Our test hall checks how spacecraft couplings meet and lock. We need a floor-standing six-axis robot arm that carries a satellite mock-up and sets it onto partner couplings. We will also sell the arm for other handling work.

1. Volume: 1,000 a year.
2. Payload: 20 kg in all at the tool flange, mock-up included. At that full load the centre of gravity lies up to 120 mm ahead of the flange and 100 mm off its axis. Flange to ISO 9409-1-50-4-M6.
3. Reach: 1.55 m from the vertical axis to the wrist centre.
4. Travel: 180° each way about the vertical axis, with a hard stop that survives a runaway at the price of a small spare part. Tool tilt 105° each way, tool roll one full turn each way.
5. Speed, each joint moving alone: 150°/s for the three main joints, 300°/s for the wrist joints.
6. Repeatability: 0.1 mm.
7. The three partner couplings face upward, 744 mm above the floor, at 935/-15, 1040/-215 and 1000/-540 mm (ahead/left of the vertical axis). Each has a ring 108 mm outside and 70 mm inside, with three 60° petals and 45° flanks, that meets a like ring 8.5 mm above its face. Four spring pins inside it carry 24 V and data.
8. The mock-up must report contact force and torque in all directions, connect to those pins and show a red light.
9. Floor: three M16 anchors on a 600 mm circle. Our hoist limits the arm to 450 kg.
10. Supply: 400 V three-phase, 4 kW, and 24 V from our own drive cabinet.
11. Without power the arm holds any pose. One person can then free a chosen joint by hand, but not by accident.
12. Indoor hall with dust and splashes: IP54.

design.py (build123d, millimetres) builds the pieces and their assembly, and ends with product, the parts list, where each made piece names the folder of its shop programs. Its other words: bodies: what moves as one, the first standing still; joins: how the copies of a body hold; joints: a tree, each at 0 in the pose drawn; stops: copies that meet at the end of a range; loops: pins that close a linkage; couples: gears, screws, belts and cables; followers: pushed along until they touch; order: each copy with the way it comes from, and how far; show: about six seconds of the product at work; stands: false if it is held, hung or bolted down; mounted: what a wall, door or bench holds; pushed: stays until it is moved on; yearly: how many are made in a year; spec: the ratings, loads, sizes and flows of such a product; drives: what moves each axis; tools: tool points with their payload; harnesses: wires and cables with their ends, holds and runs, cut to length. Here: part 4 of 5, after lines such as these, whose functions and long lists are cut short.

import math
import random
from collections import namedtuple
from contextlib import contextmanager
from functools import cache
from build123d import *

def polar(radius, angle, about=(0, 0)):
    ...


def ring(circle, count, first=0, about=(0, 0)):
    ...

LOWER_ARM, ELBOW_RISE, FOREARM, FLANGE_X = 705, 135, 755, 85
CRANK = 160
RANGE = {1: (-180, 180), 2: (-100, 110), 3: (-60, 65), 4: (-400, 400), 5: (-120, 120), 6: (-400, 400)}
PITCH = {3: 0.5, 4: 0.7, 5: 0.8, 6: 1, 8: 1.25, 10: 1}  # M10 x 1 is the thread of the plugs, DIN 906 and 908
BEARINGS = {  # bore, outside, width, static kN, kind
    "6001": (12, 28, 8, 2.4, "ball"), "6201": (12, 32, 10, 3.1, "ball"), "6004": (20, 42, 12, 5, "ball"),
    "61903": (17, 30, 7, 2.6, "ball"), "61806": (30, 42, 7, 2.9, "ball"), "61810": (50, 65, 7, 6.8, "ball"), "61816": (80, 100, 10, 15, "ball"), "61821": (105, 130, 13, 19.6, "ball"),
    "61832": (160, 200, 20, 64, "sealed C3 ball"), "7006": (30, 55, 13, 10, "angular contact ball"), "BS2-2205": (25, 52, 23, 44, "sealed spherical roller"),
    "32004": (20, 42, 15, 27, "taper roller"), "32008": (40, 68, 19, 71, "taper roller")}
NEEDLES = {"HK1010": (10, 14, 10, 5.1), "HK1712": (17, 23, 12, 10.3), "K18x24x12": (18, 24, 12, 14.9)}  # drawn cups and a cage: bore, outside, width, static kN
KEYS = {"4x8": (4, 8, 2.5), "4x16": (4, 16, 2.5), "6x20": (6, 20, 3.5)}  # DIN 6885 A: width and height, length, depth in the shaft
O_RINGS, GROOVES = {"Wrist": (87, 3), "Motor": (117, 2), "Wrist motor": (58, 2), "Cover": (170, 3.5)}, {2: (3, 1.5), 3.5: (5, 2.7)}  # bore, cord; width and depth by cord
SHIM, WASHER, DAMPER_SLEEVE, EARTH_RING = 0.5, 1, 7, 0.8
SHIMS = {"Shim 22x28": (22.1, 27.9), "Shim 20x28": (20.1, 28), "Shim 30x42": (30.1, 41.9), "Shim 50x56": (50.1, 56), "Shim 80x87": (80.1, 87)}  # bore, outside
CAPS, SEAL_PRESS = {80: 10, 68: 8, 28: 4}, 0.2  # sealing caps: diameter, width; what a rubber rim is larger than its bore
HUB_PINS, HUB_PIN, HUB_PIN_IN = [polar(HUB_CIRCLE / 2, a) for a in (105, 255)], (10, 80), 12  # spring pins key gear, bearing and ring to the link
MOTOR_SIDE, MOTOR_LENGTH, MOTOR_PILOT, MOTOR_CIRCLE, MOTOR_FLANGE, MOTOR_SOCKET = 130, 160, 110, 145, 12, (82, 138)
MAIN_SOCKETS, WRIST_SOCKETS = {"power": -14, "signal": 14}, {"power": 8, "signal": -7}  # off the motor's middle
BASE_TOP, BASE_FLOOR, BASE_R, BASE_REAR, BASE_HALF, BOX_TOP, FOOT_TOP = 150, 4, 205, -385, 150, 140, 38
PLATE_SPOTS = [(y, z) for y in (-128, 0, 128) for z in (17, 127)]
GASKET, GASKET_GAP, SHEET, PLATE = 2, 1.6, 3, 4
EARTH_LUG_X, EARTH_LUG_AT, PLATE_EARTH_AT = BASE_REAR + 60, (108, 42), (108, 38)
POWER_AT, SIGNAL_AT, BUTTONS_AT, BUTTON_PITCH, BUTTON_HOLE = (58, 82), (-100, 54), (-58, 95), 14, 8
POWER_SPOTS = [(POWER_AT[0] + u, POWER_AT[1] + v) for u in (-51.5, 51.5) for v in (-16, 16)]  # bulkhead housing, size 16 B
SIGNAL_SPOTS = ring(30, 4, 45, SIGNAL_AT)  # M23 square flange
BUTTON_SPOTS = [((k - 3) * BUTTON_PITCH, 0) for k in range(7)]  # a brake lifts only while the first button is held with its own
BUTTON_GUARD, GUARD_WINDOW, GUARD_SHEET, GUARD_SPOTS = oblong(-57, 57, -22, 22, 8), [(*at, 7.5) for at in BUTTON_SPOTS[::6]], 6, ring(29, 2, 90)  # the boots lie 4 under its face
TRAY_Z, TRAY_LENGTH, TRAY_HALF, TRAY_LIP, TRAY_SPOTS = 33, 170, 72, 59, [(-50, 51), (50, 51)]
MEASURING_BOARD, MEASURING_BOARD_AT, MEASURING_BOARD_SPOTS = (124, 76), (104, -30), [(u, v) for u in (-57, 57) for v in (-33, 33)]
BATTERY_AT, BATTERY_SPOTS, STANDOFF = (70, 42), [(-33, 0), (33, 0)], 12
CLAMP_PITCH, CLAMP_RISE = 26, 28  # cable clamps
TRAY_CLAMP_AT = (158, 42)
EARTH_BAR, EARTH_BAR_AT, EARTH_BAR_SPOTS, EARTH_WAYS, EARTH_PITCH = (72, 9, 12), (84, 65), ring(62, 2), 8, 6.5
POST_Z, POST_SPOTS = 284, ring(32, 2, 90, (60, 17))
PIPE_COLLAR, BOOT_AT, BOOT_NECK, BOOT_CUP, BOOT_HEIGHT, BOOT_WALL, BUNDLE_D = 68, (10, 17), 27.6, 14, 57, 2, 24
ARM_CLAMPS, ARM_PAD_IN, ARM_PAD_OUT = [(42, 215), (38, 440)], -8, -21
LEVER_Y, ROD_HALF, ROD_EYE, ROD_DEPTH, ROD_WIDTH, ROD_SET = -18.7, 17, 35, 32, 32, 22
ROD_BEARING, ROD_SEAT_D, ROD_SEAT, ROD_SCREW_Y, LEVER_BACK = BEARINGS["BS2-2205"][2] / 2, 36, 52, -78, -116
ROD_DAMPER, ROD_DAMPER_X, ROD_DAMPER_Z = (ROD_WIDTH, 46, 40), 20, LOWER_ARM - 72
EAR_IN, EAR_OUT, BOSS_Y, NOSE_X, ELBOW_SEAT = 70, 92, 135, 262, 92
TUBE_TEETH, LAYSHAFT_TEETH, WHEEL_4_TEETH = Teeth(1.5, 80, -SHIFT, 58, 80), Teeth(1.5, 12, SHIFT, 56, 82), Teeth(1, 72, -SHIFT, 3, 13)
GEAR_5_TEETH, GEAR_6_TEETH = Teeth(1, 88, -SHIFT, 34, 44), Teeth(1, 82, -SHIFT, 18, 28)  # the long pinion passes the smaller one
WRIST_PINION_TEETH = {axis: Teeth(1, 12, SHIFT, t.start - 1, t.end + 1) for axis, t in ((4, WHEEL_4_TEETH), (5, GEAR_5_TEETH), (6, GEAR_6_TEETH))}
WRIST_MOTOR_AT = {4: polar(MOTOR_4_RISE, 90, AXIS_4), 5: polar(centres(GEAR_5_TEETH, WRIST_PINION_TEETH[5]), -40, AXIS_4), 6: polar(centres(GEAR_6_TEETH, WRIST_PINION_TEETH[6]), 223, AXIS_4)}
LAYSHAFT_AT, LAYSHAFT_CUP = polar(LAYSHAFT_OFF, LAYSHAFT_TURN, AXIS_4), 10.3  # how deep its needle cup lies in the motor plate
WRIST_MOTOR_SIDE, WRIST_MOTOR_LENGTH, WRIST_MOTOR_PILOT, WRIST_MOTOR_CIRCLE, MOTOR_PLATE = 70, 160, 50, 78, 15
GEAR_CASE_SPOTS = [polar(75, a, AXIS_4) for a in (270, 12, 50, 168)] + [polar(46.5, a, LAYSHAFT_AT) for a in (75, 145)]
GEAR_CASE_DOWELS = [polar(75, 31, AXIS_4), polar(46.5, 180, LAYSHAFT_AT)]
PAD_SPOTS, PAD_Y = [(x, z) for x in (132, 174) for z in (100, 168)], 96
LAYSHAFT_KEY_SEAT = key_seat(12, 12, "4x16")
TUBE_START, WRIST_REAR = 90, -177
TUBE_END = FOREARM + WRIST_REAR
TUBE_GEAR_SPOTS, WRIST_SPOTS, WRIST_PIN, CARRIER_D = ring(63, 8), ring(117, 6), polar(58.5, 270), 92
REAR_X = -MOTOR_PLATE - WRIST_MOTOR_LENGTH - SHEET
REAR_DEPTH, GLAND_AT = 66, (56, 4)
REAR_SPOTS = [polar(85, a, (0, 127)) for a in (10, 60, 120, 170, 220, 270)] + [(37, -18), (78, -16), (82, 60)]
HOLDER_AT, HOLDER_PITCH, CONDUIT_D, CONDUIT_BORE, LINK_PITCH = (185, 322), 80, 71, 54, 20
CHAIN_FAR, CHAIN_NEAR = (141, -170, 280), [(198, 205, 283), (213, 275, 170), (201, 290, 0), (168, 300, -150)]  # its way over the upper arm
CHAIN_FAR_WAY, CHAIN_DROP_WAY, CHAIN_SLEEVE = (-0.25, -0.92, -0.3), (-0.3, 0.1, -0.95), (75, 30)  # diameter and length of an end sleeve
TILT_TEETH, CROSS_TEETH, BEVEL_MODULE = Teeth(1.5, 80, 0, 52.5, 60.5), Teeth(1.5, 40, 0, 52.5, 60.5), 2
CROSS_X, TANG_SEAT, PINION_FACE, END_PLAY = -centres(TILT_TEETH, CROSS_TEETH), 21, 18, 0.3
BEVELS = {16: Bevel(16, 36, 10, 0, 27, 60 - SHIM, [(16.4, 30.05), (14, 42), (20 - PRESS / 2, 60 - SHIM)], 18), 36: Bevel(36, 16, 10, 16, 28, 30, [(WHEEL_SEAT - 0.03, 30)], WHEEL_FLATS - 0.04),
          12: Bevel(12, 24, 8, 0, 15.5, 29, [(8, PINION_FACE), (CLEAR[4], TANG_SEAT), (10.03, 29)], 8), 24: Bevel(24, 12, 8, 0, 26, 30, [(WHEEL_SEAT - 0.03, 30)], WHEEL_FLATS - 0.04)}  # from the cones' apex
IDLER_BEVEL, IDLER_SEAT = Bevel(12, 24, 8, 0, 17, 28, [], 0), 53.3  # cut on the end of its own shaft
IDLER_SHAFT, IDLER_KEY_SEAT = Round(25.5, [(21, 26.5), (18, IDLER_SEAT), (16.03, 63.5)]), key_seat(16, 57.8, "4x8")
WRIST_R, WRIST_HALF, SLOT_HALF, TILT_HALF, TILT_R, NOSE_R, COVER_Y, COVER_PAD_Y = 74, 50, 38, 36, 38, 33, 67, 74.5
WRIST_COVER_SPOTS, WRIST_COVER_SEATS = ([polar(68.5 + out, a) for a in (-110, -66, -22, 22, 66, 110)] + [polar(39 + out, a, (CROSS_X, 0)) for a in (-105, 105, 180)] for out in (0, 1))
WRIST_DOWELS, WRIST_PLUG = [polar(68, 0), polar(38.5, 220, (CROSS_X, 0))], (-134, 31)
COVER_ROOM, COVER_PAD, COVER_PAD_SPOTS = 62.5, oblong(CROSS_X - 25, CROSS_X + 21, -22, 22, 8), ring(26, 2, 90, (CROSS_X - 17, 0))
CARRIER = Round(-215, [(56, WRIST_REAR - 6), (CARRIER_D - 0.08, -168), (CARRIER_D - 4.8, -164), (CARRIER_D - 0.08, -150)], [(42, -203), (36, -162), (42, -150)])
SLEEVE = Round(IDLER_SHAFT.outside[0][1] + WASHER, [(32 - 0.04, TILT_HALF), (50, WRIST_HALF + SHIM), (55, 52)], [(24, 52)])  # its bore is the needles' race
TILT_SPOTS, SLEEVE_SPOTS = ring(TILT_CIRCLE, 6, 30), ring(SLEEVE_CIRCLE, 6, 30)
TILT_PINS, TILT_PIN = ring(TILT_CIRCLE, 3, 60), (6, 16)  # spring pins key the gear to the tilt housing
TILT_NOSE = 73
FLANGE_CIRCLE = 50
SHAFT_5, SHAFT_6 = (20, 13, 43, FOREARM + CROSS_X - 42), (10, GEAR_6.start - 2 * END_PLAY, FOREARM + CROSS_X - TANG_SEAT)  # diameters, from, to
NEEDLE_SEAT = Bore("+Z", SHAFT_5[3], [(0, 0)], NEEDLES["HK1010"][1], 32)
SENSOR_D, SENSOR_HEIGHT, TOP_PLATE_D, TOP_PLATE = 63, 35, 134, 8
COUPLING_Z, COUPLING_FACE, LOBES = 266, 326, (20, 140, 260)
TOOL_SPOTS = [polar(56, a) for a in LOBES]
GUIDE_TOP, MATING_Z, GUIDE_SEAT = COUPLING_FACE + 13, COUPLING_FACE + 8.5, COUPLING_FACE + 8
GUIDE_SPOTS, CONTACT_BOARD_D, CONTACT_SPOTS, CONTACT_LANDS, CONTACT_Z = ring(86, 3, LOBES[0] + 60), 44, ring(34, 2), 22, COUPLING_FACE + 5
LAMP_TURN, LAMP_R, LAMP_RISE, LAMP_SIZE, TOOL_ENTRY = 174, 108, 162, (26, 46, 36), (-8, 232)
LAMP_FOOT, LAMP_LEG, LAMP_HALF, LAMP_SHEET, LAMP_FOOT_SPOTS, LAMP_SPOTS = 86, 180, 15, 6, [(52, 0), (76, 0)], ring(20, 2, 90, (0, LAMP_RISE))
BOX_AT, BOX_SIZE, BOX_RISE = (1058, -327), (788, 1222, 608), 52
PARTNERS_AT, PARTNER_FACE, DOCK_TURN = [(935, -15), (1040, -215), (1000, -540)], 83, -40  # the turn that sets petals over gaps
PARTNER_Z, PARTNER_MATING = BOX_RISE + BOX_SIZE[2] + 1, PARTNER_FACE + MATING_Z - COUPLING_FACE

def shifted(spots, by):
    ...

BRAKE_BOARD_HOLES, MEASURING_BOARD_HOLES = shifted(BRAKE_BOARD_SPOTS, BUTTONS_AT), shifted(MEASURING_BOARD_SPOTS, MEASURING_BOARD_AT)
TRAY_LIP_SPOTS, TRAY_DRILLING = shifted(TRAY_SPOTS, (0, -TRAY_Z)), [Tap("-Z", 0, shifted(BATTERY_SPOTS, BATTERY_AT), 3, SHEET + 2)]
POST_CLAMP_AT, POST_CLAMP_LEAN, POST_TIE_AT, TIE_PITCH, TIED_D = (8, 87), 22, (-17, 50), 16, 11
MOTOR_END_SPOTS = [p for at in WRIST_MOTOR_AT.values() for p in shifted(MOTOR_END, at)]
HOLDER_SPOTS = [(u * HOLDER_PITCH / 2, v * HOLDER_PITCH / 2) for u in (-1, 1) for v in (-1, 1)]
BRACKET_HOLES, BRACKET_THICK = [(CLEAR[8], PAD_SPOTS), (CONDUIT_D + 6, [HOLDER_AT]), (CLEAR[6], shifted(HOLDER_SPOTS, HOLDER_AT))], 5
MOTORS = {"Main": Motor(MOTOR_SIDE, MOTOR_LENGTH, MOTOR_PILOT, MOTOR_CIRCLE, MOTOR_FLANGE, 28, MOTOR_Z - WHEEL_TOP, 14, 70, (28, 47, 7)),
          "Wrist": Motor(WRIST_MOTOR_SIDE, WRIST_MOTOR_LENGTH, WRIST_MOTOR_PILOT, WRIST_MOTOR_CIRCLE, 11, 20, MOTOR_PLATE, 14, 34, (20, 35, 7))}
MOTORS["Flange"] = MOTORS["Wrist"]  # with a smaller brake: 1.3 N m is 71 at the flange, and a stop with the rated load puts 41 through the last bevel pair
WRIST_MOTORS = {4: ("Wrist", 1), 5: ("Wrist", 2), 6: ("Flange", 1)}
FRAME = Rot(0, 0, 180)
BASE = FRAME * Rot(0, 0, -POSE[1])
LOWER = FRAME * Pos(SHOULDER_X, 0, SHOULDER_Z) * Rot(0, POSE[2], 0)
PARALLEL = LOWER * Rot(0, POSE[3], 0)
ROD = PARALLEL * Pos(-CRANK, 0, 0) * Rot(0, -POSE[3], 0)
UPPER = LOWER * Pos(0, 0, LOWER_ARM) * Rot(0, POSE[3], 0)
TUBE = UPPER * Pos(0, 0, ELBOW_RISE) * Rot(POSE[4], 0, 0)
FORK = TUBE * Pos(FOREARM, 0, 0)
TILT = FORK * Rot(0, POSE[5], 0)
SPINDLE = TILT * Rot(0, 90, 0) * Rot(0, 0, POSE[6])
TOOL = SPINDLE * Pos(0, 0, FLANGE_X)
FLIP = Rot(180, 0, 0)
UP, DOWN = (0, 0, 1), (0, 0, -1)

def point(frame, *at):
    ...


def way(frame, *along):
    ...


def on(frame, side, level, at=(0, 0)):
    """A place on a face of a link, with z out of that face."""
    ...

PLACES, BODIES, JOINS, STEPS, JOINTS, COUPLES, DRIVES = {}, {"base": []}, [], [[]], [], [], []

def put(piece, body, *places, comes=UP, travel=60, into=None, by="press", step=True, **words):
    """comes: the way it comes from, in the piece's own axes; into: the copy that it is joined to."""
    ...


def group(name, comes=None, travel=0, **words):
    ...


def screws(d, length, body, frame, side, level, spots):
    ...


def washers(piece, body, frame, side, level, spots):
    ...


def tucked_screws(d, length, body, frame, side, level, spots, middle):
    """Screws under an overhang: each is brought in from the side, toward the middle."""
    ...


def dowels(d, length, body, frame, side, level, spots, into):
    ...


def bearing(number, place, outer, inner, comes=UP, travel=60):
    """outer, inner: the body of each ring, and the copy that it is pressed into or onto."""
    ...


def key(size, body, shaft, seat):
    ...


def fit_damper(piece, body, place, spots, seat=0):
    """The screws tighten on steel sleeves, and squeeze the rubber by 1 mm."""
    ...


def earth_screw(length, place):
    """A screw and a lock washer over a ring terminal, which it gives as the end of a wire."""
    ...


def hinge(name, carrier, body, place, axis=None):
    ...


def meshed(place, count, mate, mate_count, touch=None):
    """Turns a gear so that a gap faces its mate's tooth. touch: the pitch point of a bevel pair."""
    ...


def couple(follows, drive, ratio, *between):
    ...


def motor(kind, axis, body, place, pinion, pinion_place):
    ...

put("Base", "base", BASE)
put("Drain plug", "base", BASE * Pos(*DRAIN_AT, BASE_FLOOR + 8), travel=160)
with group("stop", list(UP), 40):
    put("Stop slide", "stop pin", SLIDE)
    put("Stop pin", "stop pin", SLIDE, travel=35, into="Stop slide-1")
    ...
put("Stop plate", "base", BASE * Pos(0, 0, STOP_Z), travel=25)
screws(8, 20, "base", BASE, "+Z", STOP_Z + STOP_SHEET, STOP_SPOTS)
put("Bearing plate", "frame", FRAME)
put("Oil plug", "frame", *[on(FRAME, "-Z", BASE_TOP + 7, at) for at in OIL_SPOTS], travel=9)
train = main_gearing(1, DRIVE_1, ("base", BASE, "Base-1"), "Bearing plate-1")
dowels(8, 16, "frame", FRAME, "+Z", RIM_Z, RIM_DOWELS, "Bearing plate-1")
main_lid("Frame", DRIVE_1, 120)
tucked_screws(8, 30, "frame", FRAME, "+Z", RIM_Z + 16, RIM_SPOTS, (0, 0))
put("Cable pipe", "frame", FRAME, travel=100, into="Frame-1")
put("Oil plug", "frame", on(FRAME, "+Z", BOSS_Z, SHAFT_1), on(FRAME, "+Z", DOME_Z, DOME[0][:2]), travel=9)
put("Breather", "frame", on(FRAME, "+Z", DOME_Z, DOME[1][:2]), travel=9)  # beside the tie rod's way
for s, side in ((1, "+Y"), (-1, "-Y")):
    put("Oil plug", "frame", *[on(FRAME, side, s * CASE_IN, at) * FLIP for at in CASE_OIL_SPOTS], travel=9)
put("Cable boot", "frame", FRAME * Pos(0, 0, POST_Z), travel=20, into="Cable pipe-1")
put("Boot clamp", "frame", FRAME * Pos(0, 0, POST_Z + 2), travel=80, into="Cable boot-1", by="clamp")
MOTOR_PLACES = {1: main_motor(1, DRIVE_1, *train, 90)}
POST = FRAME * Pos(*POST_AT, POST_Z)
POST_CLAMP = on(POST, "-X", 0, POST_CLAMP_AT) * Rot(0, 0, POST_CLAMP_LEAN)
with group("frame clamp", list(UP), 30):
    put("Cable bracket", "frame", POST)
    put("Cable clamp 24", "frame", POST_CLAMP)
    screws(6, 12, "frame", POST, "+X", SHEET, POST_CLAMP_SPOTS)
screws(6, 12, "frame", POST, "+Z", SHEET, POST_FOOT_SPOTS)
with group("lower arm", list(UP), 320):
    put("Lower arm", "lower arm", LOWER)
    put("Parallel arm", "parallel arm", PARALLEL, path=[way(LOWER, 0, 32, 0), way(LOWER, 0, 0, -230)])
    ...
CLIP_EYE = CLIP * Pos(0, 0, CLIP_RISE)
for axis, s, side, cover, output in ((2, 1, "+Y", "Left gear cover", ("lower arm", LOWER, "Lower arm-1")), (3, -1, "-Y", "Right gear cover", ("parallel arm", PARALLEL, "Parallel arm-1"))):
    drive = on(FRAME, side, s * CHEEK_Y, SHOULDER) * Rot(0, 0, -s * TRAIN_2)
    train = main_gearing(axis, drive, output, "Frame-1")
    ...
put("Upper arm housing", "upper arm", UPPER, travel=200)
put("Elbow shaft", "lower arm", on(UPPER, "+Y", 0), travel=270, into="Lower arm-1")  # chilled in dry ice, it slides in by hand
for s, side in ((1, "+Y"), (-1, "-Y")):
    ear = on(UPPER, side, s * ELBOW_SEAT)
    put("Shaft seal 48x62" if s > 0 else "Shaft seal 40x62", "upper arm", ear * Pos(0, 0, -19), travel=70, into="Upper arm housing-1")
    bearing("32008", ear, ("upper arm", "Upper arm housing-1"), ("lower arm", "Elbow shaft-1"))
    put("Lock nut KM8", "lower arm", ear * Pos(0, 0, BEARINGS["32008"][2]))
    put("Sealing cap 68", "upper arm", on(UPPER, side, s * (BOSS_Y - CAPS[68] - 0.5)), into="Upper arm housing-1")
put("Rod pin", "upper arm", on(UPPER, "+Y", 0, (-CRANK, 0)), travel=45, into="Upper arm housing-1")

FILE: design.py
screws(8, 20, "upper arm", UPPER, "-Y", ROD_SCREW_Y, [(-CRANK, 0)])
for body, link in (("parallel arm", PARALLEL), ("upper arm", UPPER)):
    washers("Thrust washer 42x62", body, link, "+Y", LEVER_Y, [(-CRANK, 0)])  # keeps the rod from rolling on its spherical bearings
with group("tie rod", way(ROD, 0, 1, 0), 40):
    put("Tie rod", "tie rod", ROD)
    for z, body, pin in ((0, "parallel arm", "Rod pin-1"), (LOWER_ARM, "upper arm", "Rod pin-2")):
        bearing("BS2-2205", on(ROD, "+Y", -ROD_BEARING, (0, z)), ("tie rod", "Tie rod-1"), (body, pin))
    fit_damper("Rod damper", "tie rod", on(ROD, "+X", ROD_DAMPER_X, (0, ROD_DAMPER_Z)), [(0, 0)])
for z, body in ((0, "parallel arm"), (LOWER_ARM, "upper arm")):
    put("Lock nut KM5", body, on(ROD, "+Y", ROD_BEARING, (0, z)), travel=15)

# Forearm tube
ALONG = TUBE * Rot(0, 90, 0)
bearing("61821", ALONG * Pos(0, 0, NOSE_X - 27), ("upper arm", "Upper arm housing-1"), ("forearm", "Forearm tube-1"))
put("Shaft seal 120x140", "upper arm", ALONG * Pos(0, 0, NOSE_X - 1) * FLIP, comes=DOWN, into="Upper arm housing-1")
put("Forearm tube", "forearm", ALONG, travel=180)
bearing("61816", ALONG * Pos(0, 0, TUBE_START + SHIM), ("upper arm", "Upper arm housing-1"), ("forearm", "Forearm tube-1"), DOWN, 110)
put("Shim 80x87", "forearm", ALONG * Pos(0, 0, TUBE_START), comes=DOWN, travel=110)  # sets the tube's two bearings
bearing("6201", on(UPPER, "+X", 88, LAYSHAFT_AT), ("upper arm", "Upper arm housing-1"), ("layshaft", None), DOWN, 100)
put("Tube gear", "forearm", ALONG, comes=DOWN, travel=100)
screws(6, 45, "forearm", ALONG, "-Z", TUBE_TEETH.start, TUBE_GEAR_SPOTS)
dowels(6, 12, "forearm", ALONG, "+Z", TUBE_END, [WRIST_PIN], "Forearm tube-1")

# Wrist
LEFT, RIGHT, NECK = on(TILT, "+Y", 0), on(TILT, "-Y", 0), ALONG * Pos(0, 0, FOREARM + CROSS_X) * FLIP
CROSS_5 = meshed(on(FORK, "+Y", 0, (CROSS_X, 0)), CROSS_TEETH.count, LEFT, TILT_TEETH.count)
IDLER = meshed(RIGHT, 12, SPINDLE, 24, point(TILT, 12, -24, 0))
CROSS_6 = meshed(on(FORK, "-Y", 0, (CROSS_X, 0)), CROSS_TEETH.count, IDLER, TILT_TEETH.count)
PINION_5 = meshed(NECK, 16, CROSS_5, 36, point(FORK, CROSS_X - 36, 16, 0))
PINION_6 = meshed(NECK, 12, CROSS_6, 24, point(FORK, CROSS_X - 24, -12, 0))
OUTER, INNER = (pinion * FLIP * Pos(0, 0, -FOREARM - CROSS_X) for pinion in (PINION_5, PINION_6))
TRUNNION_BEARING = Pos(0, 0, WRIST_HALF - BEARINGS["61810"][2])

with group("wrist", way(ALONG, *UP), 600):
    put("Wrist housing", "forearm", FORK)
    put("Tilt housing", "tilt housing", TILT, comes=(1, 0, 0), travel=130)
    with group("spindle", way(SPINDLE, *UP), 110):
        put("Tool flange", "flange", SPINDLE)
        put("Shaft seal 40x55", "tilt housing", SPINDLE * Pos(0, 0, TILT_NOSE) * FLIP, travel=110, into="Tilt housing-1")
        bearing("7006", SPINDLE * Pos(0, 0, 51), ("tilt housing", "Tilt housing-1"), ("flange", "Tool flange-1"), DOWN, 100)
        put("Bevel wheel 24", "flange", SPINDLE, comes=DOWN, travel=65, into="Tool flange-1")
    bearing("6001", SPINDLE * Pos(0, 0, -26), ("tilt housing", None), ("flange", "Tool flange-1"), DOWN, 25)
    put("Lock nut KM1", "flange", SPINDLE * Pos(0, 0, -26) * FLIP, travel=15)
    put("Sealing cap 28", "tilt housing", SPINDLE * Pos(0, 0, -30.7) * FLIP, travel=10, into="Tilt housing-1")
    for place in (LEFT, RIGHT):
        put("Shaft seal 50x60", "forearm", place * Pos(0, 0, SLOT_HALF + 0.5), into="Wrist housing-1")
    put("Small spring pin", "tilt housing", *[LEFT * Pos(*at, TILT_HALF - TILT_PIN[1] / 2) for at in TILT_PINS], travel=30, into="Tilt housing-1")
    # Each trunnion takes its bearing on the bench. The wrist housing is warmed to 80 C, and shrinks onto the outer rings
    with group("tilt gear", way(LEFT, *UP), 60):
        put("Tilt gear", "tilt housing", LEFT)
        bearing("61810", LEFT * TRUNNION_BEARING, ("forearm", "Wrist housing-1"), ("tilt housing", "Tilt gear-1"), DOWN)
    JOINS += [[f"Small spring pin-{k + 1}", "Tilt gear-1", "press"] for k in range(len(TILT_PINS))]
    screws(6, 25, "tilt housing", LEFT, "+Z", 53, TILT_SPOTS)  # class 12.9, 15 N m
    with group("idler", way(RIGHT, *UP), 50):
        put("Bevel pinion shaft", "idler", IDLER)
        put("Thrust washer 18x30", "idler", IDLER * Pos(0, 0, SLEEVE.start - WASHER))  # picked like a shim, for the pinion's backlash
        with group("trunnion sleeve", way(RIGHT, *UP), 60):
            put("Trunnion sleeve", "tilt housing", RIGHT)
            put("Shim 50x56", "tilt housing", RIGHT * Pos(0, 0, WRIST_HALF), comes=DOWN)  # sets the two bearings of axis 5
            bearing("61810", RIGHT * TRUNNION_BEARING, ("forearm", "Wrist housing-1"), ("tilt housing", "Trunnion sleeve-1"), DOWN)
        for z in (0.2, 12.3):
            put("Needle bearing K18x24x12", "tilt housing", RIGHT * Pos(0, 0, SLEEVE.start + z))
        put("Thrust washer 18x30", "idler", IDLER * Pos(0, 0, IDLER_SEAT - WASHER))
        key("4x8", "idler", IDLER, IDLER_KEY_SEAT)
        put("Idler gear", "idler", IDLER, into="Bevel pinion shaft-1")
    screws(4, 16, "tilt housing", RIGHT, "+Z", 44, SLEEVE_SPOTS)
    for count, place, body, path in ((36, CROSS_5, "cross shaft 5", [way(FORK, 0, -16, 0), way(FORK, -130, 0, 0)]), (24, CROSS_6, "cross shaft 6", [way(FORK, -120, 0, 0)])):
        put("Needle bearing HK1712", "forearm", place * Pos(0, 0, WRIST_HALF - 12.5), into="Wrist housing-1")
        put("Thrust washer 17x30", body, place * Pos(0, 0, WRIST_HALF + END_PLAY))
        wheel = put(f"Bevel wheel {count}", body, place, path=path)  # an anvil through the open rear bore holds and backs it
        with group(body, way(place, *UP), 60):
            shaft = put("Cross shaft", body, place, into=wheel)
            bearing("6001", place * Pos(0, 0, COVER_ROOM), ("forearm", None), (body, shaft))
    with group("drive shafts", way(ALONG, *DOWN), 90, aside={copy: way(FORK, 0, 5, 0) for copy in ("Bevel wheel 36-1", "Cross shaft-1", "Bearing 6001 inner ring-2", "Bearing 6001 outer ring-2")}):
        put("Bearing carrier", "forearm", ALONG * Pos(0, 0, FOREARM))
        put("Wrist O-ring", "forearm", ALONG * Pos(0, 0, FOREARM - 166), travel=20)
        seats = ("forearm", "Bearing carrier-1"), ("outer shaft", "Outer drive shaft-1")
        bearing("6004", ALONG * Pos(0, 0, FOREARM + CARRIER.start), *seats, DOWN)
        put("Outer drive shaft", "outer shaft", OUTER, comes=DOWN, travel=100)  # a sleeve through the carrier backs the inner ring
        bearing("6004", ALONG * Pos(0, 0, FOREARM - 162), *seats)
        put("Needle bearing HK1010", "outer shaft", ALONG * Pos(0, 0, SHAFT_5[3] - NEEDLE_SEAT.depth), into="Outer drive shaft-1")
        put("Shim 20x28", "outer shaft", PINION_5 * Pos(0, 0, BEVELS[16].back), comes=DOWN)
        put("Bevel pinion 16", "outer shaft", PINION_5, comes=DOWN, into="Outer drive shaft-1")
        put("Needle bearing HK1010", "outer shaft", ALONG * Pos(0, 0, SHAFT_5[3]), into="Bevel pinion 16-1")
        put("Inner drive shaft", "inner shaft", INNER, comes=DOWN, travel=620)
        put("Thrust washer 10x16", "inner shaft", PINION_6 * Pos(0, 0, BEVELS[12].back), comes=DOWN)
        put("Bevel pinion 12", "inner shaft", PINION_6, comes=DOWN)
        screws(4, 12, "inner shaft", NECK, "-Z", PINION_FACE, [(0, 0)])
    for s, side, place, body in ((1, "+Y", CROSS_5, "cross shaft 5"), (-1, "-Y", CROSS_6, "cross shaft 6")):
        put("Shim 22x28", "forearm", place * Pos(0, 0, COVER_ROOM + 8))  # sets the bevel wheel's backlash
        dowels(4, 10, "forearm", FORK, side, s * WRIST_HALF, WRIST_DOWELS, "Wrist housing-1")
        cover = put("Wrist cover", "forearm", on(FORK, side, 0))
        screws(4, 12, "forearm", FORK, side, s * (WRIST_HALF + 6), WRIST_COVER_SPOTS)
        put("Sealing cap 28", "forearm", on(FORK, side, s * (COVER_Y - CAPS[28])), into=cover)
        hinge(body, "forearm", body, place * Pos(0, 0, WRIST_HALF))
    put("Grease plug", "forearm", on(FORK, "+Y", WRIST_HALF, WRIST_PLUG))
tucked_screws(8, 25, "forearm", ALONG, "-Z", TUBE_END - 12, WRIST_SPOTS, (0, 0))
hinge("idler", "tilt housing", "idler", RIGHT * Pos(0, 0, 40))
hinge("outer shaft", "forearm", "outer shaft", ALONG * Pos(0, 0, TUBE_END))
hinge("inner shaft", "forearm", "inner shaft", ALONG * Pos(0, 0, TUBE_END))
# The wrist is a differential: cross shaft 6 follows the idler plus axis 5, and rotors 5 and 6 their shafts plus axis 4. A couple has one drive
couple("cross shaft 5", "axis 5", -TILT_TEETH.count / CROSS_TEETH.count, "Cross shaft-1", "Tilt gear-1")
couple("outer shaft", "cross shaft 5", 36 / 16, "Bevel pinion 16-1", "Bevel wheel 36-1")
couple("idler", "axis 6", -24 / 12, "Bevel pinion shaft-1", "Bevel wheel 24-1")
couple("cross shaft 6", "idler", -TILT_TEETH.count / CROSS_TEETH.count, "Cross shaft-2", "Idler gear-1")
couple("inner shaft", "cross shaft 6", 24 / 12, "Bevel pinion 12-1", "Bevel wheel 24-2")

# Gears and motors behind the elbow
LAY = meshed(on(UPPER, "+X", 0, LAYSHAFT_AT), LAYSHAFT_TEETH.count, ALONG, TUBE_TEETH.count)
with group("outer shaft gear", way(ALONG, *DOWN), 80):
    put("Outer shaft gear", "outer shaft", OUTER)
    bearing("61806", ALONG * Pos(0, 0, TUBE_TEETH.start), ("forearm", None), ("outer shaft", "Outer shaft gear-1"))
with group("inner shaft gear", way(ALONG, *DOWN), 60):
    put("Inner shaft gear", "inner shaft", INNER)
    bearing("61903", ALONG * Pos(0, 0, GEAR_5_TEETH.start), ("outer shaft", None), ("inner shaft", "Inner shaft gear-1"))
washers("Large washer", "inner shaft", INNER, "-Z", SHAFT_6[1], [(0, 0)])
screws(5, 10, "inner shaft", INNER, "-Z", SHAFT_6[1] - WASHER, [(0, 0)])
with group("layshaft", way(LAY, *DOWN), 100):
    put("Layshaft", "layshaft", LAY)
    key("4x16", "layshaft", LAY, LAYSHAFT_KEY_SEAT)
    put("Layshaft wheel", "layshaft", LAY, comes=DOWN, into="Layshaft-1")
put("Thrust washer 10x16", "layshaft", LAY, comes=DOWN)
hinge("layshaft", "upper arm", "layshaft", LAY * Pos(0, 0, LAYSHAFT_TEETH.start))
couple("layshaft", "axis 4", -TUBE_TEETH.count / LAYSHAFT_TEETH.count, "Layshaft-1", "Tube gear-1")
dowels(6, 12, "upper arm", UPPER, "-X", 0, GEAR_CASE_DOWELS, "Upper arm housing-1")
with group("motor plate", way(UPPER, -1, 0, 0), 60):
    put("Motor plate", "upper arm", UPPER)
    put("Needle bearing HK1010", "upper arm", on(UPPER, "+X", -LAYSHAFT_CUP, LAYSHAFT_AT), into="Motor plate-1")
screws(6, 25, "upper arm", UPPER, "-X", -MOTOR_PLATE, GEAR_CASE_SPOTS)
for axis, name, wheel, teeth, mate, shaft in ((4, "Short pinion", "Layshaft wheel-1", WHEEL_4_TEETH, LAY, "layshaft"), (5, "Long pinion", "Outer shaft gear-1", GEAR_5_TEETH, OUTER, "outer shaft"),
                                              (6, "Middle pinion", "Inner shaft gear-1", GEAR_6_TEETH, INNER, "inner shaft")):
    count, place, sunk = WRIST_PINION_TEETH[axis].count, on(UPPER, "-X", -MOTOR_PLATE, WRIST_MOTOR_AT[axis]), GROOVES[O_RINGS["Wrist motor"][1]][1] / 2
    put("Wrist motor O-ring", "upper arm", place * Pos(0, 0, -sunk), travel=20)
    with group(f"motor {axis}", way(UPPER, -1, 0, 0), 70):
        pinion = motor(WRIST_MOTORS[axis][0], axis, "upper arm", place, name, meshed(on(UPPER, "+X", 0, WRIST_MOTOR_AT[axis]), count, mate, teeth.count))
    screws(5, 20, "upper arm", place, "+Z", MOTORS["Wrist"].flange, ring(WRIST_MOTOR_CIRCLE, 4, 45))
    put("Wrist motor O-ring", "upper arm", place * Pos(0, 0, WRIST_MOTOR_LENGTH - sunk), travel=20)
    couple(f"rotor {axis}", shaft, -teeth.count / count, pinion, wheel)
put("Rear plate", "upper arm", on(UPPER, "+X", REAR_X), comes=DOWN)
screws(4, 10, "upper arm", UPPER, "-X", REAR_X, MOTOR_END_SPOTS)
put("Cable gland", "upper arm", on(UPPER, "+X", REAR_X + SHEET, GLAND_AT), travel=15)
put("Gland nut", "upper arm", on(UPPER, "-X", REAR_X, GLAND_AT), travel=15)

# Connector plate with its boards
PANEL_X = BASE_REAR - GASKET_GAP - PLATE
TRAY = BASE * Pos(PANEL_X + PLATE, 0, TRAY_Z)
BASE_EARTH = earth_screw(8, on(BASE, "-X", EARTH_LUG_X, EARTH_LUG_AT))
for at in ARM_CLAMPS[::-1]:  # closed round the harness on the bench, they ride up the arm with it, and are screwed from outside
    put("Cable clamp 16", "lower arm", on(LOWER, "+X", ARM_PAD_IN, at), path=[way(LOWER, 20, 0, 0), way(LOWER, 0, 0, 100 - at[1]), way(LOWER, -300, 0, 0)])
    screws(6, 25, "lower arm", LOWER, "-X", ARM_PAD_OUT, ring(CLAMP_PITCH, 2, 0, at))
put("Connector gasket", "base", on(BASE, "+X", BASE_REAR - (GASKET + GASKET_GAP) / 2), comes=DOWN)
with group("connector plate", way(BASE, -1, 0, 0), 190):
    put("Connector plate", "base", on(BASE, "+X", PANEL_X))
    put("Standoff", "base", *[on(BASE, "+X", PANEL_X, at) for at in BRAKE_BOARD_HOLES], comes=DOWN, into="Connector plate-1")
    put("Button boot", "base", *[on(BASE, "-X", PANEL_X, at) for at in shifted(BUTTON_SPOTS, BUTTONS_AT)], travel=10, into="Connector plate-1")
    put("Button guard", "base", on(BASE, "-X", PANEL_X, BUTTONS_AT), travel=10)
    screws(4, 10, "base", BASE, "-X", PANEL_X - GUARD_SHEET, shifted(GUARD_SPOTS, BUTTONS_AT))
    PLATE_EARTH = earth_screw(6, on(BASE, "+X", PANEL_X + PLATE, PLATE_EARTH_AT))
    put("Power socket", "base", on(BASE, "-X", PANEL_X, POWER_AT))
    screws(4, 8, "base", BASE, "-X", PANEL_X - 4, POWER_SPOTS)
    put("Signal socket", "base", on(BASE, "-X", PANEL_X, SIGNAL_AT))
    screws(3, 8, "base", BASE, "-X", PANEL_X - 3, SIGNAL_SPOTS)
    put("Brake release board", "base", on(BASE, "-X", PANEL_X + STANDOFF + 1.6, BUTTONS_AT), comes=DOWN)
    screws(3, 8, "base", BASE, "+X", PANEL_X + STANDOFF + 1.6, BRAKE_BOARD_HOLES)
    put("Board tray", "base", TRAY, comes=(1, 0, 0))
    washers("Lock washer", "base", TRAY, "+X", SHEET, TRAY_LIP_SPOTS)
    screws(4, 8, "base", TRAY, "+X", SHEET + WASHER, TRAY_LIP_SPOTS)
    put("Standoff", "base", *[TRAY * Pos(*at) for at in MEASURING_BOARD_HOLES], comes=DOWN, into="Board tray-1")
    put("Measuring board", "base", TRAY * Pos(*MEASURING_BOARD_AT, STANDOFF))
    screws(3, 8, "base", TRAY, "+Z", STANDOFF + 1.6, MEASURING_BOARD_HOLES)
    put("Battery", "base", TRAY * Pos(*BATTERY_AT, SHEET), travel=10)
    screws(3, 6, "base", TRAY, "+Z", SHEET + 3, shifted(BATTERY_SPOTS, BATTERY_AT))
    put("Earth bar", "base", TRAY * Pos(*EARTH_BAR_AT, SHEET), travel=10)
    washers("Lock washer", "base", TRAY, "-Z", 0, shifted(EARTH_BAR_SPOTS, EARTH_BAR_AT))
    screws(4, 10, "base", TRAY, "-Z", -WASHER, shifted(EARTH_BAR_SPOTS, EARTH_BAR_AT))
    put("Cable clamp 24", "base", TRAY * Pos(*TRAY_CLAMP_AT, SHEET) * Rot(0, 0, 90))
    screws(6, 12, "base", TRAY, "-Z", 0, ring(CLAMP_PITCH, 2, 90, TRAY_CLAMP_AT))
screws(6, 16, "base", BASE, "-X", PANEL_X, PLATE_SPOTS)
put("Potting", "frame", FRAME * Pos(0, 0, POST_Z), into="Cable boot-1", by="glue", in_place="poured")
put("Rear gasket", "upper arm", on(UPPER, "+X", REAR_X - (GASKET + GASKET_GAP) / 2), comes=DOWN, travel=80)
put("Rear cover", "upper arm", UPPER * Pos(-GASKET_GAP, 0, 0), comes=(-1, 0, 0), travel=80)
tucked_screws(4, 12, "upper arm", UPPER, "+X", REAR_X + SHEET, REAR_SPOTS, (-20, 42))

# Conduit bracket, force sensor and mock-up
put("Conduit bracket", "upper arm", on(UPPER, "-Y", PAD_Y + BRACKET_THICK), comes=DOWN)
screws(8, 20, "upper arm", UPPER, "+Y", PAD_Y + BRACKET_THICK, PAD_SPOTS)
put("Conduit holder", "upper arm", on(UPPER, "-Y", PAD_Y, HOLDER_AT))
screws(6, 16, "upper arm", UPPER, "+Y", PAD_Y + BRACKET_THICK, shifted(HOLDER_SPOTS, HOLDER_AT))
put("Chain head", "upper arm", UPPER, into="Conduit holder-1", by="clamp", in_place="threaded")
put("Chain tail", "frame", FRAME, into="Conduit clip-1", by="clamp", in_place="threaded")
dowels(6, 12, "flange", TOOL, "+Z", 0, ring(FLANGE_CIRCLE, 1), "Tool flange-1")
put("Force sensor", "flange", TOOL)
screws(6, 25, "flange", TOOL, "+Z", 16, ring(FLANGE_CIRCLE, 4, 45))
with group("mock-up frame", way(TOOL, *UP), 30):
    put("Top plate", "flange", TOOL * Pos(0, 0, SENSOR_HEIGHT))
    put("Tool post", "flange", *[TOOL * Pos(*at) for at in TOOL_SPOTS])
    screws(6, 20, "flange", TOOL, "-Z", SENSOR_HEIGHT, TOOL_SPOTS)
screws(6, 16, "flange", TOOL, "+Z", SENSOR_HEIGHT + TOP_PLATE, ring(FLANGE_CIRCLE, 4))
put("Coupling body", "flange", TOOL)
screws(6, 40, "flange", TOOL, "+Z", COUPLING_FACE - 32, TOOL_SPOTS)
put("Guide ring", "flange", TOOL)
screws(4, 16, "flange", TOOL, "+Z", GUIDE_SEAT, GUIDE_SPOTS)
put("Contact pedestal", "flange", TOOL)
put("Contact board", "flange", TOOL * Pos(0, 0, CONTACT_Z))
screws(3, 20, "flange", TOOL, "+Z", CONTACT_Z + 1.6, CONTACT_SPOTS)
LAMP_STAND = TOOL * Rot(0, 0, LAMP_TURN) * Pos(LAMP_R, 0, COUPLING_Z) * Rot(0, 180, 0)
put("Lamp bracket", "flange", LAMP_STAND, comes=(-1, 0, 0), travel=90)
tucked_screws(4, 12, "flange", LAMP_STAND, "+Z", LAMP_SHEET, LAMP_FOOT_SPOTS, (LAMP_FOOT, -100))
put("Signal lamp", "flange", on(LAMP_STAND, "-X", 0, (0, LAMP_RISE)))
screws(4, 12, "flange", LAMP_STAND, "+X", LAMP_SHEET, LAMP_SPOTS)
put("Foil wrap", "flange", TOOL, into="Top plate-1", by="glue", in_place="wound")  # taped

# The target
TARGET = BASE * Pos(*BOX_AT)
put("Pallet block", "base", *[TARGET * Pos(u * (BOX_SIZE[0] - 100) / 2, v * (BOX_SIZE[1] - 145) / 2) for u in (-1, 1) for v in (-1, 0.6)])
put("Target box", "base", TARGET)
JOINS += [["Target box-1", f"Pallet block-{k}", "rests"] for k in (1, 2, 3, 4)]
put("Foil sheet", "base", TARGET * Pos(0, 0, BOX_RISE + BOX_SIZE[2]), into="Target box-1", by="glue")  # taped
for piece, at in zip(("Lobed partner", "Round partner", "Round partner"), PARTNERS_AT):
    put(piece, "base", BASE * Pos(*at, PARTNER_Z), into="Foil sheet-1", by="rests")


# ---- Wiring
# Rails, all from the cabinet, which holds their fuses, the six servo drivers and the stop circuit that cuts them:
#   400 V three-phase, power socket: motors 1 to 3 take 6 A (16 A peak), motors 4 to 6 take 1.6 A (5 A peak)
#   24 V 3.3 A, power socket: RELEASE comes through the two monitored stop contactors in series, and feeds the six brakes through the brake release board
#   24 V 3.3 A, power socket: the same source ahead of the contactors, for the board's buttons. Each coil's other end is on 0 V, so a wire that shorts to it drops the brakes
#   24 V 0.2 A and RS-485, signal socket: the measuring board, which feeds and reads the six resolvers; a 7.2 V battery backs it
# The power socket's two leading PE terminals go to the connector plate and the earth bar, and from that each motor and the base has its own wire.
# Every wire and jacket that lies with the phases is insulated for 600 V.
# Each motor has a power plug and a signal plug. A resolver has three screened pairs, whose screens end on the measuring board.
# The six winding thermistors lie in series, and go to the cabinet's stop circuit through the power socket.
# 24 V 0.7 A and two data pairs come from the test bench through the conduit, for force sensor, lamp and contact board.
LINK_NETS, BRAKE_SUPPLY, CONTACT_NETS = ["+24V", "GND", "LINK_A", "LINK_B"], ["+24V_BRAKE", "GND", "RELEASE"], ["+24V_DOCK", "GND", "DOCK_A", "DOCK_B"]
MOTOR_AMPS, BRAKE_AMPS, MOTOR_MM2 = (6, 1.6), (0.75, 0.32), (1.5, 0.75)  # main motors, wrist motors
MOTOR_PINS = {"U": 1, "PE": 2, "W": 3, "V": 4}  # the M23 servo insert, whose contact 2 leads and is bonded to the shell


def resolver_nets(axis):
    return ["CARRIER", "RETURN", "GND", f"SIN{axis}", "MID", "GND", f"COS{axis}", "MID", "GND"]


def spare_pin(axis, k):
    """The four 24 V contacts of a motor, for brake and thermistor."""
    return f"power{axis}.{'ABCD'[k]}" if axis < 4 else f"signal{axis}.{10 + k}"


def plugged(copy, by, place, **words):
    return {"on": copy, "by": by, "at": point(place, 0, 0, 0), "out": way(place, *UP), "row": way(place, 1, 0, 0), **words}


def held(frame, at, along, **words):
    return {"at": point(frame, *at), "along": way(frame, *along), **words}


def led(frame, *points):
    return [point(frame, *at) for at in points]


def run(cover, *via):
    return {"via": list(via), "cover": cover}


BLUE, BLACK, WRIST_SOCKET_X = "blue sleeve", "sleeve", REAR_X - 40
MOTOR_WAYS = [(1, "frame", [(-25, 50, 432)], (165, 182), (0, 0)), (2, "frame", [(-20, 60, 445), (-90, 80, 470), (-120, 150, 430), (-104, 260, 402)], (505, 485), (13, -13)),
              (3, "crossing", [(30, -56, 358), (-50, -74, 400), (-120, -125, 402), (-104, -260, 400)], (490, 510), (-13, 13))]  # axis, last hold, way, and for each plug the length and how far it lies over the way
ARM_HARNESS = {
    "name": "Arm", "after": "Connector gasket-1",
    "ends": {"power": plugged("Connector plate-1", "heavy-duty 40", on(BASE, "+X", PANEL_X + 16, POWER_AT), drawn="Power socket-1", amps=16, fitted_in_place=True),
             "plate earth": PLATE_EARTH, "base earth": BASE_EARTH,
             "earth bar": plugged("Earth bar-1", "ferrule", on(TRAY * Pos(*EARTH_BAR_AT, SHEET), "+Y", EARTH_BAR[1] / 2, (0, EARTH_BAR[2] / 2)), pitch=EARTH_PITCH),
             "release": {"board": "Brake release board-1", "ref": "J1", "keyed": "by a label"}, "brakes": {"board": "Brake release board-1", "ref": "J2"},
             **{f"resolvers{k}": {"board": "Measuring board-1", "ref": f"J{k}", "keyed": "by a label"} for k in (1, 2, 3)},
             **{f"{use}{axis}": plugged(f"Main motor case-{axis}", by, on(place, "+Y", MOTOR_SOCKET[0], (MAIN_SOCKETS[use], MOTOR_SOCKET[1])), keyed="by a label", **({"exit": way(place, *DOWN)} if axis > 1 else {}))
                for axis, place in MOTOR_PLACES.items() for use, by in (("power", "M23 power 8"), ("signal", "M17 9"))},
             **{f"{use}{axis}": plugged("{} motor case-{}".format(*WRIST_MOTORS[axis]), by, on(UPPER, "-X", REAR_X, at) * Pos(0, WRIST_SOCKETS[use], 0), fitted_in_place=True, keyed="by length and label")
                for axis, at in WRIST_MOTOR_AT.items() for use, by in (("power", "Mini-Fit 2x2"), ("signal", "Micro-Fit 2x7"))}},

    "holds": {"tray": held(TRAY, (*TRAY_CLAMP_AT, SHEET + CLAMP_RISE), (1, 0, 0), by="Cable clamp 24-2", after="@connector plate"),
              "neck": held(FRAME, (*BOOT_AT, POST_Z + BOOT_HEIGHT - BOOT_CUP / 2), UP, by="Potting-1", after="Potting-1"),
              "frame": held(POST_CLAMP, (0, 0, CLAMP_RISE), (0, -1, 0), by="Cable clamp 24-1"), "crossing": held(POST, (SHEET + TIED_D / 2, *POST_TIE_AT), (0, -1, 0), tie="Cable bracket-1"),
              **{name: held(LOWER, (ARM_PAD_IN + CLAMP_RISE, *at), UP, by=f"Cable clamp 16-{k}") for name, at, k in zip(("foot", "head"), ARM_CLAMPS, (2, 1))},
              "gland": held(UPPER, (REAR_X + 10, *GLAND_AT), (-1, 0, 0), by="Cable gland-1")},
    "runs": [["power", 155, *led(TRAY, (45, 80, 52), (40, 112, 62), (14, 116, 50)), "plate earth"],
             ["earth bar", 260, *led(TRAY, (110, 100, 12), (160, 116, 30), (130, 124, 58), (80, 122, 60), (58, 112, 46)), "base earth"],
             ["earth bar", 150, *led(TRAY, (84, 98, 22), (84, 82, 46), (100, 50, 38)), "tray"],
             ["power", 155, "tray"], ["release", 190, *led(TRAY, (60, -25, 68)), "tray"], ["brakes", 195, *led(TRAY, (55, -45, 78)), "tray"],
             *[[f"resolvers{k + 1}", length, *led(TRAY, *via), "tray"] for k, (length, via) in enumerate(((195, [(70, -40, 62), (88, 25, 48)]), (185, [(98, -36, 64), (98, 20, 52)]), (185, [(126, -36, 66), (104, 14, 56)])))],
             # The wires and thin pairs lie loose in a braid, which takes the rubbing while each takes the twist of axis 1 by itself; the loop lets the tray draw out
             run("braid", "tray", 735, *led(BASE, (-150, 60, 50), (-80, 135, 40), (20, 145, 35), (65, 85, 35), (30, 20, 50), (0, 0, 140), (0, 0, 270)), "neck", 38, "frame"),
             run(BLACK, "frame", 215, *led(FRAME, (16, 58, 412), (36, 84, 385), (50, 62, 342)), "crossing"),
             *[run(BLACK, hold, length, *led(FRAME, *[(x, y, z + lift) for x, y, z in via]), f"{use}{axis}") for axis, hold, via, lengths, lifts in MOTOR_WAYS for use, length, lift in zip(MAIN_SOCKETS, lengths, lifts)],
             run(BLUE, "frame", 535, *led(FRAME, (30, 42, 490)), *led(LOWER, (0, 45, 0), (20, 42, 120)), "foot"),
             run(BLUE, "foot", 230, "head"),
             run(BLUE, "head", 470, *led(LOWER, (40, 42, 530), (32, 78, 580), (-30, 92, 620), (-85, 68, 660)), "gland"),
             *[run("ties", "gland", length, *led(UPPER, (WRIST_SOCKET_X, 52, 42), (WRIST_SOCKET_X, (2 * y + 52) / 3, z - 30 - off)), f"{use}{axis}")
               for (axis, (y, z)), lengths in zip(WRIST_MOTOR_AT.items(), ((230, 245), (145, 160), (195, 205))) for (use, off), length in zip(WRIST_SOCKETS.items(), lengths)]],
    "wires": [[f"{phase}{axis}", f"power.{3 * axis + k - 2}", f"power{axis}.{MOTOR_PINS[phase]}", f"{MOTOR_MM2[axis > 3]} mm2 {colour} 600 V flex", MOTOR_AMPS[axis > 3]]
              for axis in RANGE for k, (phase, colour) in enumerate((("U", "black"), ("V", "brown"), ("W", "grey")))]
    + [["PE", f"earth bar.{axis + 1}", f"power{axis}.{MOTOR_PINS['PE']}", f"{MOTOR_MM2[axis > 3]} mm2 green-yellow 600 V flex", 0] for axis in RANGE]
    + [["PE", start, end, "2.5 mm2 green-yellow 600 V flex", 0] for start, end in (("power.PE1", "plate earth.1"), ("power.PE2", "earth bar.1"), (f"earth bar.{EARTH_WAYS}", "base earth.1"))]
    + [[net, f"brakes.{pin}", spare_pin(axis, to), f"AWG22 {colour} 600 V PTFE flex", BRAKE_AMPS[axis > 3]] for axis in RANGE for net, pin, to, colour in ((f"BRAKE{axis}", axis, 0, "red"), ("GND", axis + 6, 1, "blue"))]
    + [[f"PTC{k}", spare_pin(k, 3) if k else "power.39", spare_pin(k + 1, 2) if k < 6 else "power.40", "AWG24 white 600 V PTFE flex", 0.01] for k in range(7)]
    + [[net, f"power.{31 + k}", f"release.{k + 1}", f"0.75 mm2 {colour} 600 V PTFE flex", 3.3] for k, (net, colour) in enumerate(zip(BRAKE_SUPPLY, ("red", "blue", "white")))],
    "cables": [{"kind": "2x0.14 screened robot cable, twisted pair, 600 V jacket", "d": 3, "from": f"resolvers{(axis + 1) // 2}", "to": f"signal{axis}",
                "cores": [[resolver_nets(axis)[k], str((axis - 1) % 2 * 9 + k + 1), str(k + 1), colour, amps] for k, (colour, amps) in enumerate((("white", 0.02), ("brown", 0.02), ("grey", 0)), first)]}
               for axis in RANGE for first in (0, 3, 6)]}  # the third core is the screen's drain wire
LINK_HARNESS = {
    "name": "Serial link", "after": "Cable clamp 24-2",
    "ends": {"socket": plugged("Connector plate-1", "M23 12", on(BASE, "+X", PANEL_X + 10, SIGNAL_AT), drawn="Signal socket-1"), "board": {"board": "Measuring board-1", "ref": "J5"}},
    "runs": [run("twisted", "socket", 100, *led(TRAY, (36, -88, 30), (50, -58, 44)), "board")],
    "wires": [[net, f"socket.{k + 1}", f"board.{k + 1}", f"AWG24 {colour}", 0.2] for k, (net, colour) in enumerate(zip(LINK_NETS, ("red", "black", "white", "green")))]}
BATTERY_LEAD = {
    "name": "Battery", "after": "Cable clamp 24-2",
    "ends": {"cells": plugged("Battery-1", "lead", on(TRAY * Pos(*BATTERY_AT, SHEET), "-Y", -16, (-12, 12))), "board": {"board": "Measuring board-1", "ref": "J4"}},
    "runs": [["cells", 68, *led(TRAY, (64, 10, 24), (82, 2, 33)), "board"]],
    "wires": [["VBAT", "cells.1", "board.1", "AWG26 red", 0.05], ["GND", "cells.2", "board.2", "AWG26 black", 0.05]]}
CONDUIT, ENTRY = f"conduit {CONDUIT_BORE}", TOOL * Rot(0, 0, TOOL_ENTRY[0])
FAR, DROP = UPPER * Plane(CHAIN_FAR, z_dir=CHAIN_FAR_WAY).location, UPPER * Plane(CHAIN_NEAR[-1], z_dir=CHAIN_DROP_WAY).location
BENCH_PAIRS = [("sensor", 1, ["+24V_SENSOR", "0V_SENSOR"], ["brown", "black"]), ("sensor", 3, ["SENSOR_A", "SENSOR_B"], ["white", "blue"]), ("lamp", 1, ["LAMP", "0V_LAMP"], ["red", "black"]),
               ("contacts", 1, CONTACT_NETS[:2], ["white", "grey"]), ("contacts", 3, CONTACT_NETS[2:], ["white", "blue"])]  # to, first pin there, nets, colours
DRESS_PACK = {
    "name": "Dress pack", "after": "Signal lamp-1",
    "ends": {"bench": {"by": "open", "at": point(FRAME, 290, 800, 9), "out": way(FRAME, 0, 1, 0)},
             "sensor": plugged("Force sensor-1", "M12 4", TOOL * Pos(0, 0, SENSOR_HEIGHT), fitted_in_place=True), "lamp": plugged("Signal lamp-1", "solder", on(LAMP_STAND, "+X", 0, (0, LAMP_LEG + 3)), pitch=5),
             "contacts": {"board": "Contact board-1", "ref": "J1", "fitted_in_place": True}},
    "holds": {"tool": held(TOOL, (*polar(12.2, -70, TOOL_SPOTS[0]), 170), UP, tie="Tool post-1"), "mouth": held(UPPER, (128, -337, -254), (-0.5, -0.5, 0.7)),
              "far sleeve": held(FAR, (0, 0, 16), UP, by="Chain head-1"), "sleeve": held(DROP, (0, 0, 16), UP, by="Chain head-1"), "clip": held(CLIP_EYE, (0, 1, 0), (0, 1, 0), by="Chain tail-1")},
    "runs": [run("twisted", "sensor", 120, "tool"), run("twisted", "lamp", 205, *led(TOOL, (-50, 22, 92), (10, 22, 105)), "tool"),
             run("twisted", "contacts", 285, *led(TOOL, (0, 0, 262), (-4, -4, 160), (22, -18, 118), (52, 0, 135)), "tool"),
             # The chain's far length hangs free, and swings after the short loop of wires when the wrist turns
             ["tool", 800, *led(ENTRY, (80, 4, TOOL_ENTRY[1] - 12), (135, 0, TOOL_ENTRY[1])), *led(FRAME, (690, -70, 1150), (570, -170, 1045), (450, -270, 1030)), "mouth"],
             run(CONDUIT, "mouth", 730, *led(UPPER, (64, -400, -158), (41, -435, -9), (56, -420, 119), (92, -325, 214)), "far sleeve"),
             run("twisted", "far sleeve", 950, *led(UPPER, (HOLDER_AT[0], PAD_Y - 40, HOLDER_AT[1]), *CHAIN_NEAR[:-1]), "sleeve"),
             run(CONDUIT, "sleeve", 1660, *led(FRAME, (370, 330, 850), (375, 320, 560), (400, 300, 300), (380, 290, 130), (270, 310, 75), (165, 305, 200)), "clip"),
             # The loop on the floor pays out as axis 1 winds the wires round the base
             run("twisted", "clip", 1900, *led(CLIP_EYE, (30, -42, 0), (75, -20, 15)),
                 *led(FRAME, (340, 370, 220), (450, 390, 110), (515, 450, 9), (510, 750, 9), (495, 1040, 9), (390, 1130, 9), (290, 1030, 9)), "bench")],
    "wires": [[nets[n], f"bench.{2 * k + n + 1}", f"{end}.{pin + n}", f"AWG24 {colours[n]} flex" if end == "contacts" else f"0.5 mm2 {colours[n]} 600 V flex", 0.5] for k, (end, pin, nets, colours) in enumerate(BENCH_PAIRS) for n in (0, 1)]}
TARGET_COLOURS = ["white", "grey", "white", "blue", "white", "black"]
TARGET_LEADS = {
    "name": "Target leads",
    "ends": {"box": plugged("Target box-1", "lead", on(TARGET, "-X", -BOX_SIZE[0] / 2, (BOX_SIZE[1] / 2 - 40, 300)), pitch=8),
             "bench": {"by": "open", "at": point(FRAME, 567, 760, 9), "out": way(FRAME, -0.15, -1, 0)}},
    "runs": [{"via": ["box", 680, *led(FRAME, (545, 365, 280), (545, 385, 120), (560, 420, 20), (555, 500, 9), (548, 620, 9)), "bench"], "dressed": True}],  # taped to the floor
    "wires": [[f"TARGET{k + 1}", f"box.{k + 1}", f"bench.{k + 1}", f"4 mm2 {colour} flex", 5] for k, colour in enumerate(TARGET_COLOURS)]}


# ---- Pieces
WHITE, STEEL, IRON, ALLOY, GEAR_STEEL = "#f2f0ea paint", "ground steel", "ductile iron", "aluminium A356", "case-hardening steel 16MnCr5"
MADE = [("cast iron", "black paint", ["Base"]), ("cast iron", WHITE, ["Bearing plate", "Frame"]),
        (IRON, WHITE, ["Lower arm", "Parallel arm", "Tie rod", "Forearm tube", "Tilt housing"]),
        (ALLOY, WHITE, ["Left gear cover", "Right gear cover", "Motor cover", "Upper arm housing", "Rear cover", "Wrist housing", "Wrist cover"]),  # the foundry solution-treats and ages them to T6
        (GEAR_STEEL, STEEL, ["Output ring", "Output gear", "Intermediate shaft", "Intermediate wheel", "Motor pinion", "Short pinion", "Middle pinion", "Long pinion", "Layshaft", "Layshaft wheel",
                             "Outer shaft gear", "Inner shaft gear", "Tube gear", "Cross shaft", "Tilt gear", "Idler gear", "Trunnion sleeve", "Cable pipe"]),
        ("alloy steel 42CrMo4", STEEL, ["Elbow shaft", "Outer drive shaft"]), ("alloy steel 42CrMo4", "steel", ["Rod pin"]),
        ("steel C45", STEEL, ["Inner drive shaft"]), ("alloy steel 42CrMo4", "nickel", ["Tool flange"]), ("alloy steel 42CrMo4", "blackened steel", ["Stop pin"]),
        ("steel C45", "blackened steel", ["Stop slide"]), ("aluminium 6063-T6", "aluminium", ["Crush tube"]),
        ("aluminium 6061-T6", "aluminium", ["Bearing carrier", "Tool post", "Guide ring", "Contact pedestal", "Top plate"]), ("aluminium 6061-T6", WHITE, ["Motor plate", "Rear plate", "Conduit bracket"]),
        ("aluminium 6061-T6", "#b5a672 anodised aluminium", ["Coupling body"]),  # anodised in sulphuric acid, dyed pale gold and sealed in hot water
        ("steel DC01", WHITE, ["Connector plate"]), ("steel DC01", "#7c7d79 paint", ["Round cover"]), ("steel DC01", "zinc steel", ["Board tray", "Cable bracket"]),
        ("mild steel S235", "zinc steel", ["Lamp bracket", "Button guard"]), ("structural steel S355", "zinc steel", ["Stop plate"]),
        ("rubber NBR", "#d08a14 rubber", ["Side damper", "Front damper", "Rod damper"]), ("rubber NBR", "black rubber", ["Connector gasket", "Rear gasket", "Cable boot", "Stop buffer"]),
        ("FR4", "green plastic", ["Measuring board", "Brake release board", "Contact board"])]
PIECES = {name: {"folder": name.lower().replace(" ", "_"), "material": material, "finish": finish} for material, finish, names in MADE for name in names}


def bought(name, sold_as, material, finish, grams=None, **words):
    PIECES[name] = {"bought": sold_as, "material": material, "finish": finish, **({"grams": grams} if grams else {}), **words}


def threads(d, spots, start, end, male=False, pitch=None):
    return [{"male": male, "d": d, "pitch": pitch or PITCH[d], "from": [*at, start], "to": [*at, end]} for at in spots]


for name in PLACES:
    kind, _, size = name.partition(" ")
    if kind in ("Screw", "Dowel"):
        PIECES[name] = {"bought": {"Screw": "ISO4762 ", "Dowel": "ISO2338 "}[kind] + size + " 12.9" * (size in ("M8x90", "M6x25"))}
PIECES |= {f"{which} O-ring": {"bought": f"ORING {bore}x{cord}"} for which, (bore, cord) in O_RINGS.items()} | {"Standoff": {"bought": f"STANDOFF M3x{STANDOFF}"}}
for which, grams in (("inner", 2900), ("outer", 3900)):
    bought(f"Main bearing {which} ring", "bolted crossed roller bearing 115 x 240 x 28 with two pin holes, static 135 kN", "bearing steel", STEEL, grams)
    for number, (bore, outside, width, load, kind) in BEARINGS.items():
        bought(f"Bearing {number} {which} ring", f"{kind} bearing {number}, {bore} x {outside} x {width}, static {load} kN", "bearing steel", STEEL)
for count, g in BEVELS.items():
    bought(f"Bevel {'wheel' if count > g.mate else 'pinion'} {count}", f"bevel gear module {BEVEL_MODULE}, {count} teeth for {g.mate}, hardened and lapped", "steel", STEEL)
bought("Bevel pinion shaft", f"bevel gear module {BEVEL_MODULE}, {IDLER_BEVEL.count} teeth for {IDLER_BEVEL.mate}, on a ground 18 mm shaft, hardened and lapped", "steel", STEEL)
for number, (bore, outside, width, load) in NEEDLES.items():
    bought(f"Needle bearing {number}", f"needle bearing {number}, {bore} x {outside} x {width}, static {load} kN", "bearing steel", STEEL)
for size, (width, length, _) in KEYS.items():
    bought(f"Key {size}", f"parallel key DIN6885 A {width} x {width} x {length}, steel C45", "steel C45", STEEL)
bought("Thrust washer 10x16", "thrust washer 10 x 16 x 1, sintered bronze", "bronze", "bronze")
bought("Thrust washer 18x30", "thrust washer 18 x 30 x 1, sintered bronze", "bronze", "bronze")
bought("Thrust washer 42x62", "thrust washer 42 x 62 x 1.5, bearing plastic", "POM", "grey plastic")
bought("Thrust washer 17x30", "thrust washer 17 x 30 x 1, sintered bronze", "bronze", "bronze")
for name, (bore, outside) in SHIMS.items():
    bought(name, f"shim ring {round(bore)} x {round(outside)} x {SHIM}, steel", "steel", STEEL)
for name, (d, length) in (("Spring pin", HUB_PIN), ("Small spring pin", TILT_PIN)):
    bought(name, f"slotted spring pin ISO 8752, {d} x {length}", "steel", "blackened steel")
bought("Large washer", "large washer ISO7093 M5, 15 x 1", "steel", "zinc steel")
bought("Lock washer", "serrated lock washer DIN 6798 A, M4", "steel", "zinc steel")
bought("Bonded seal", "bonded seal M6, 6.7 x 11 x 1, steel with nbr lip", "steel", "zinc steel")
bought("Damper sleeve", "steel spacer sleeve M6, 6.3 x 8 x 7", "steel", "zinc steel")
bought("Boot clamp", "stepless low-profile band clamp 71 x 7 x 0.8", "stainless steel", "stainless steel")
bought("Button boot", "sealing boot for a push button, 8 mm hole, silicone", "silicone", "black rubber")
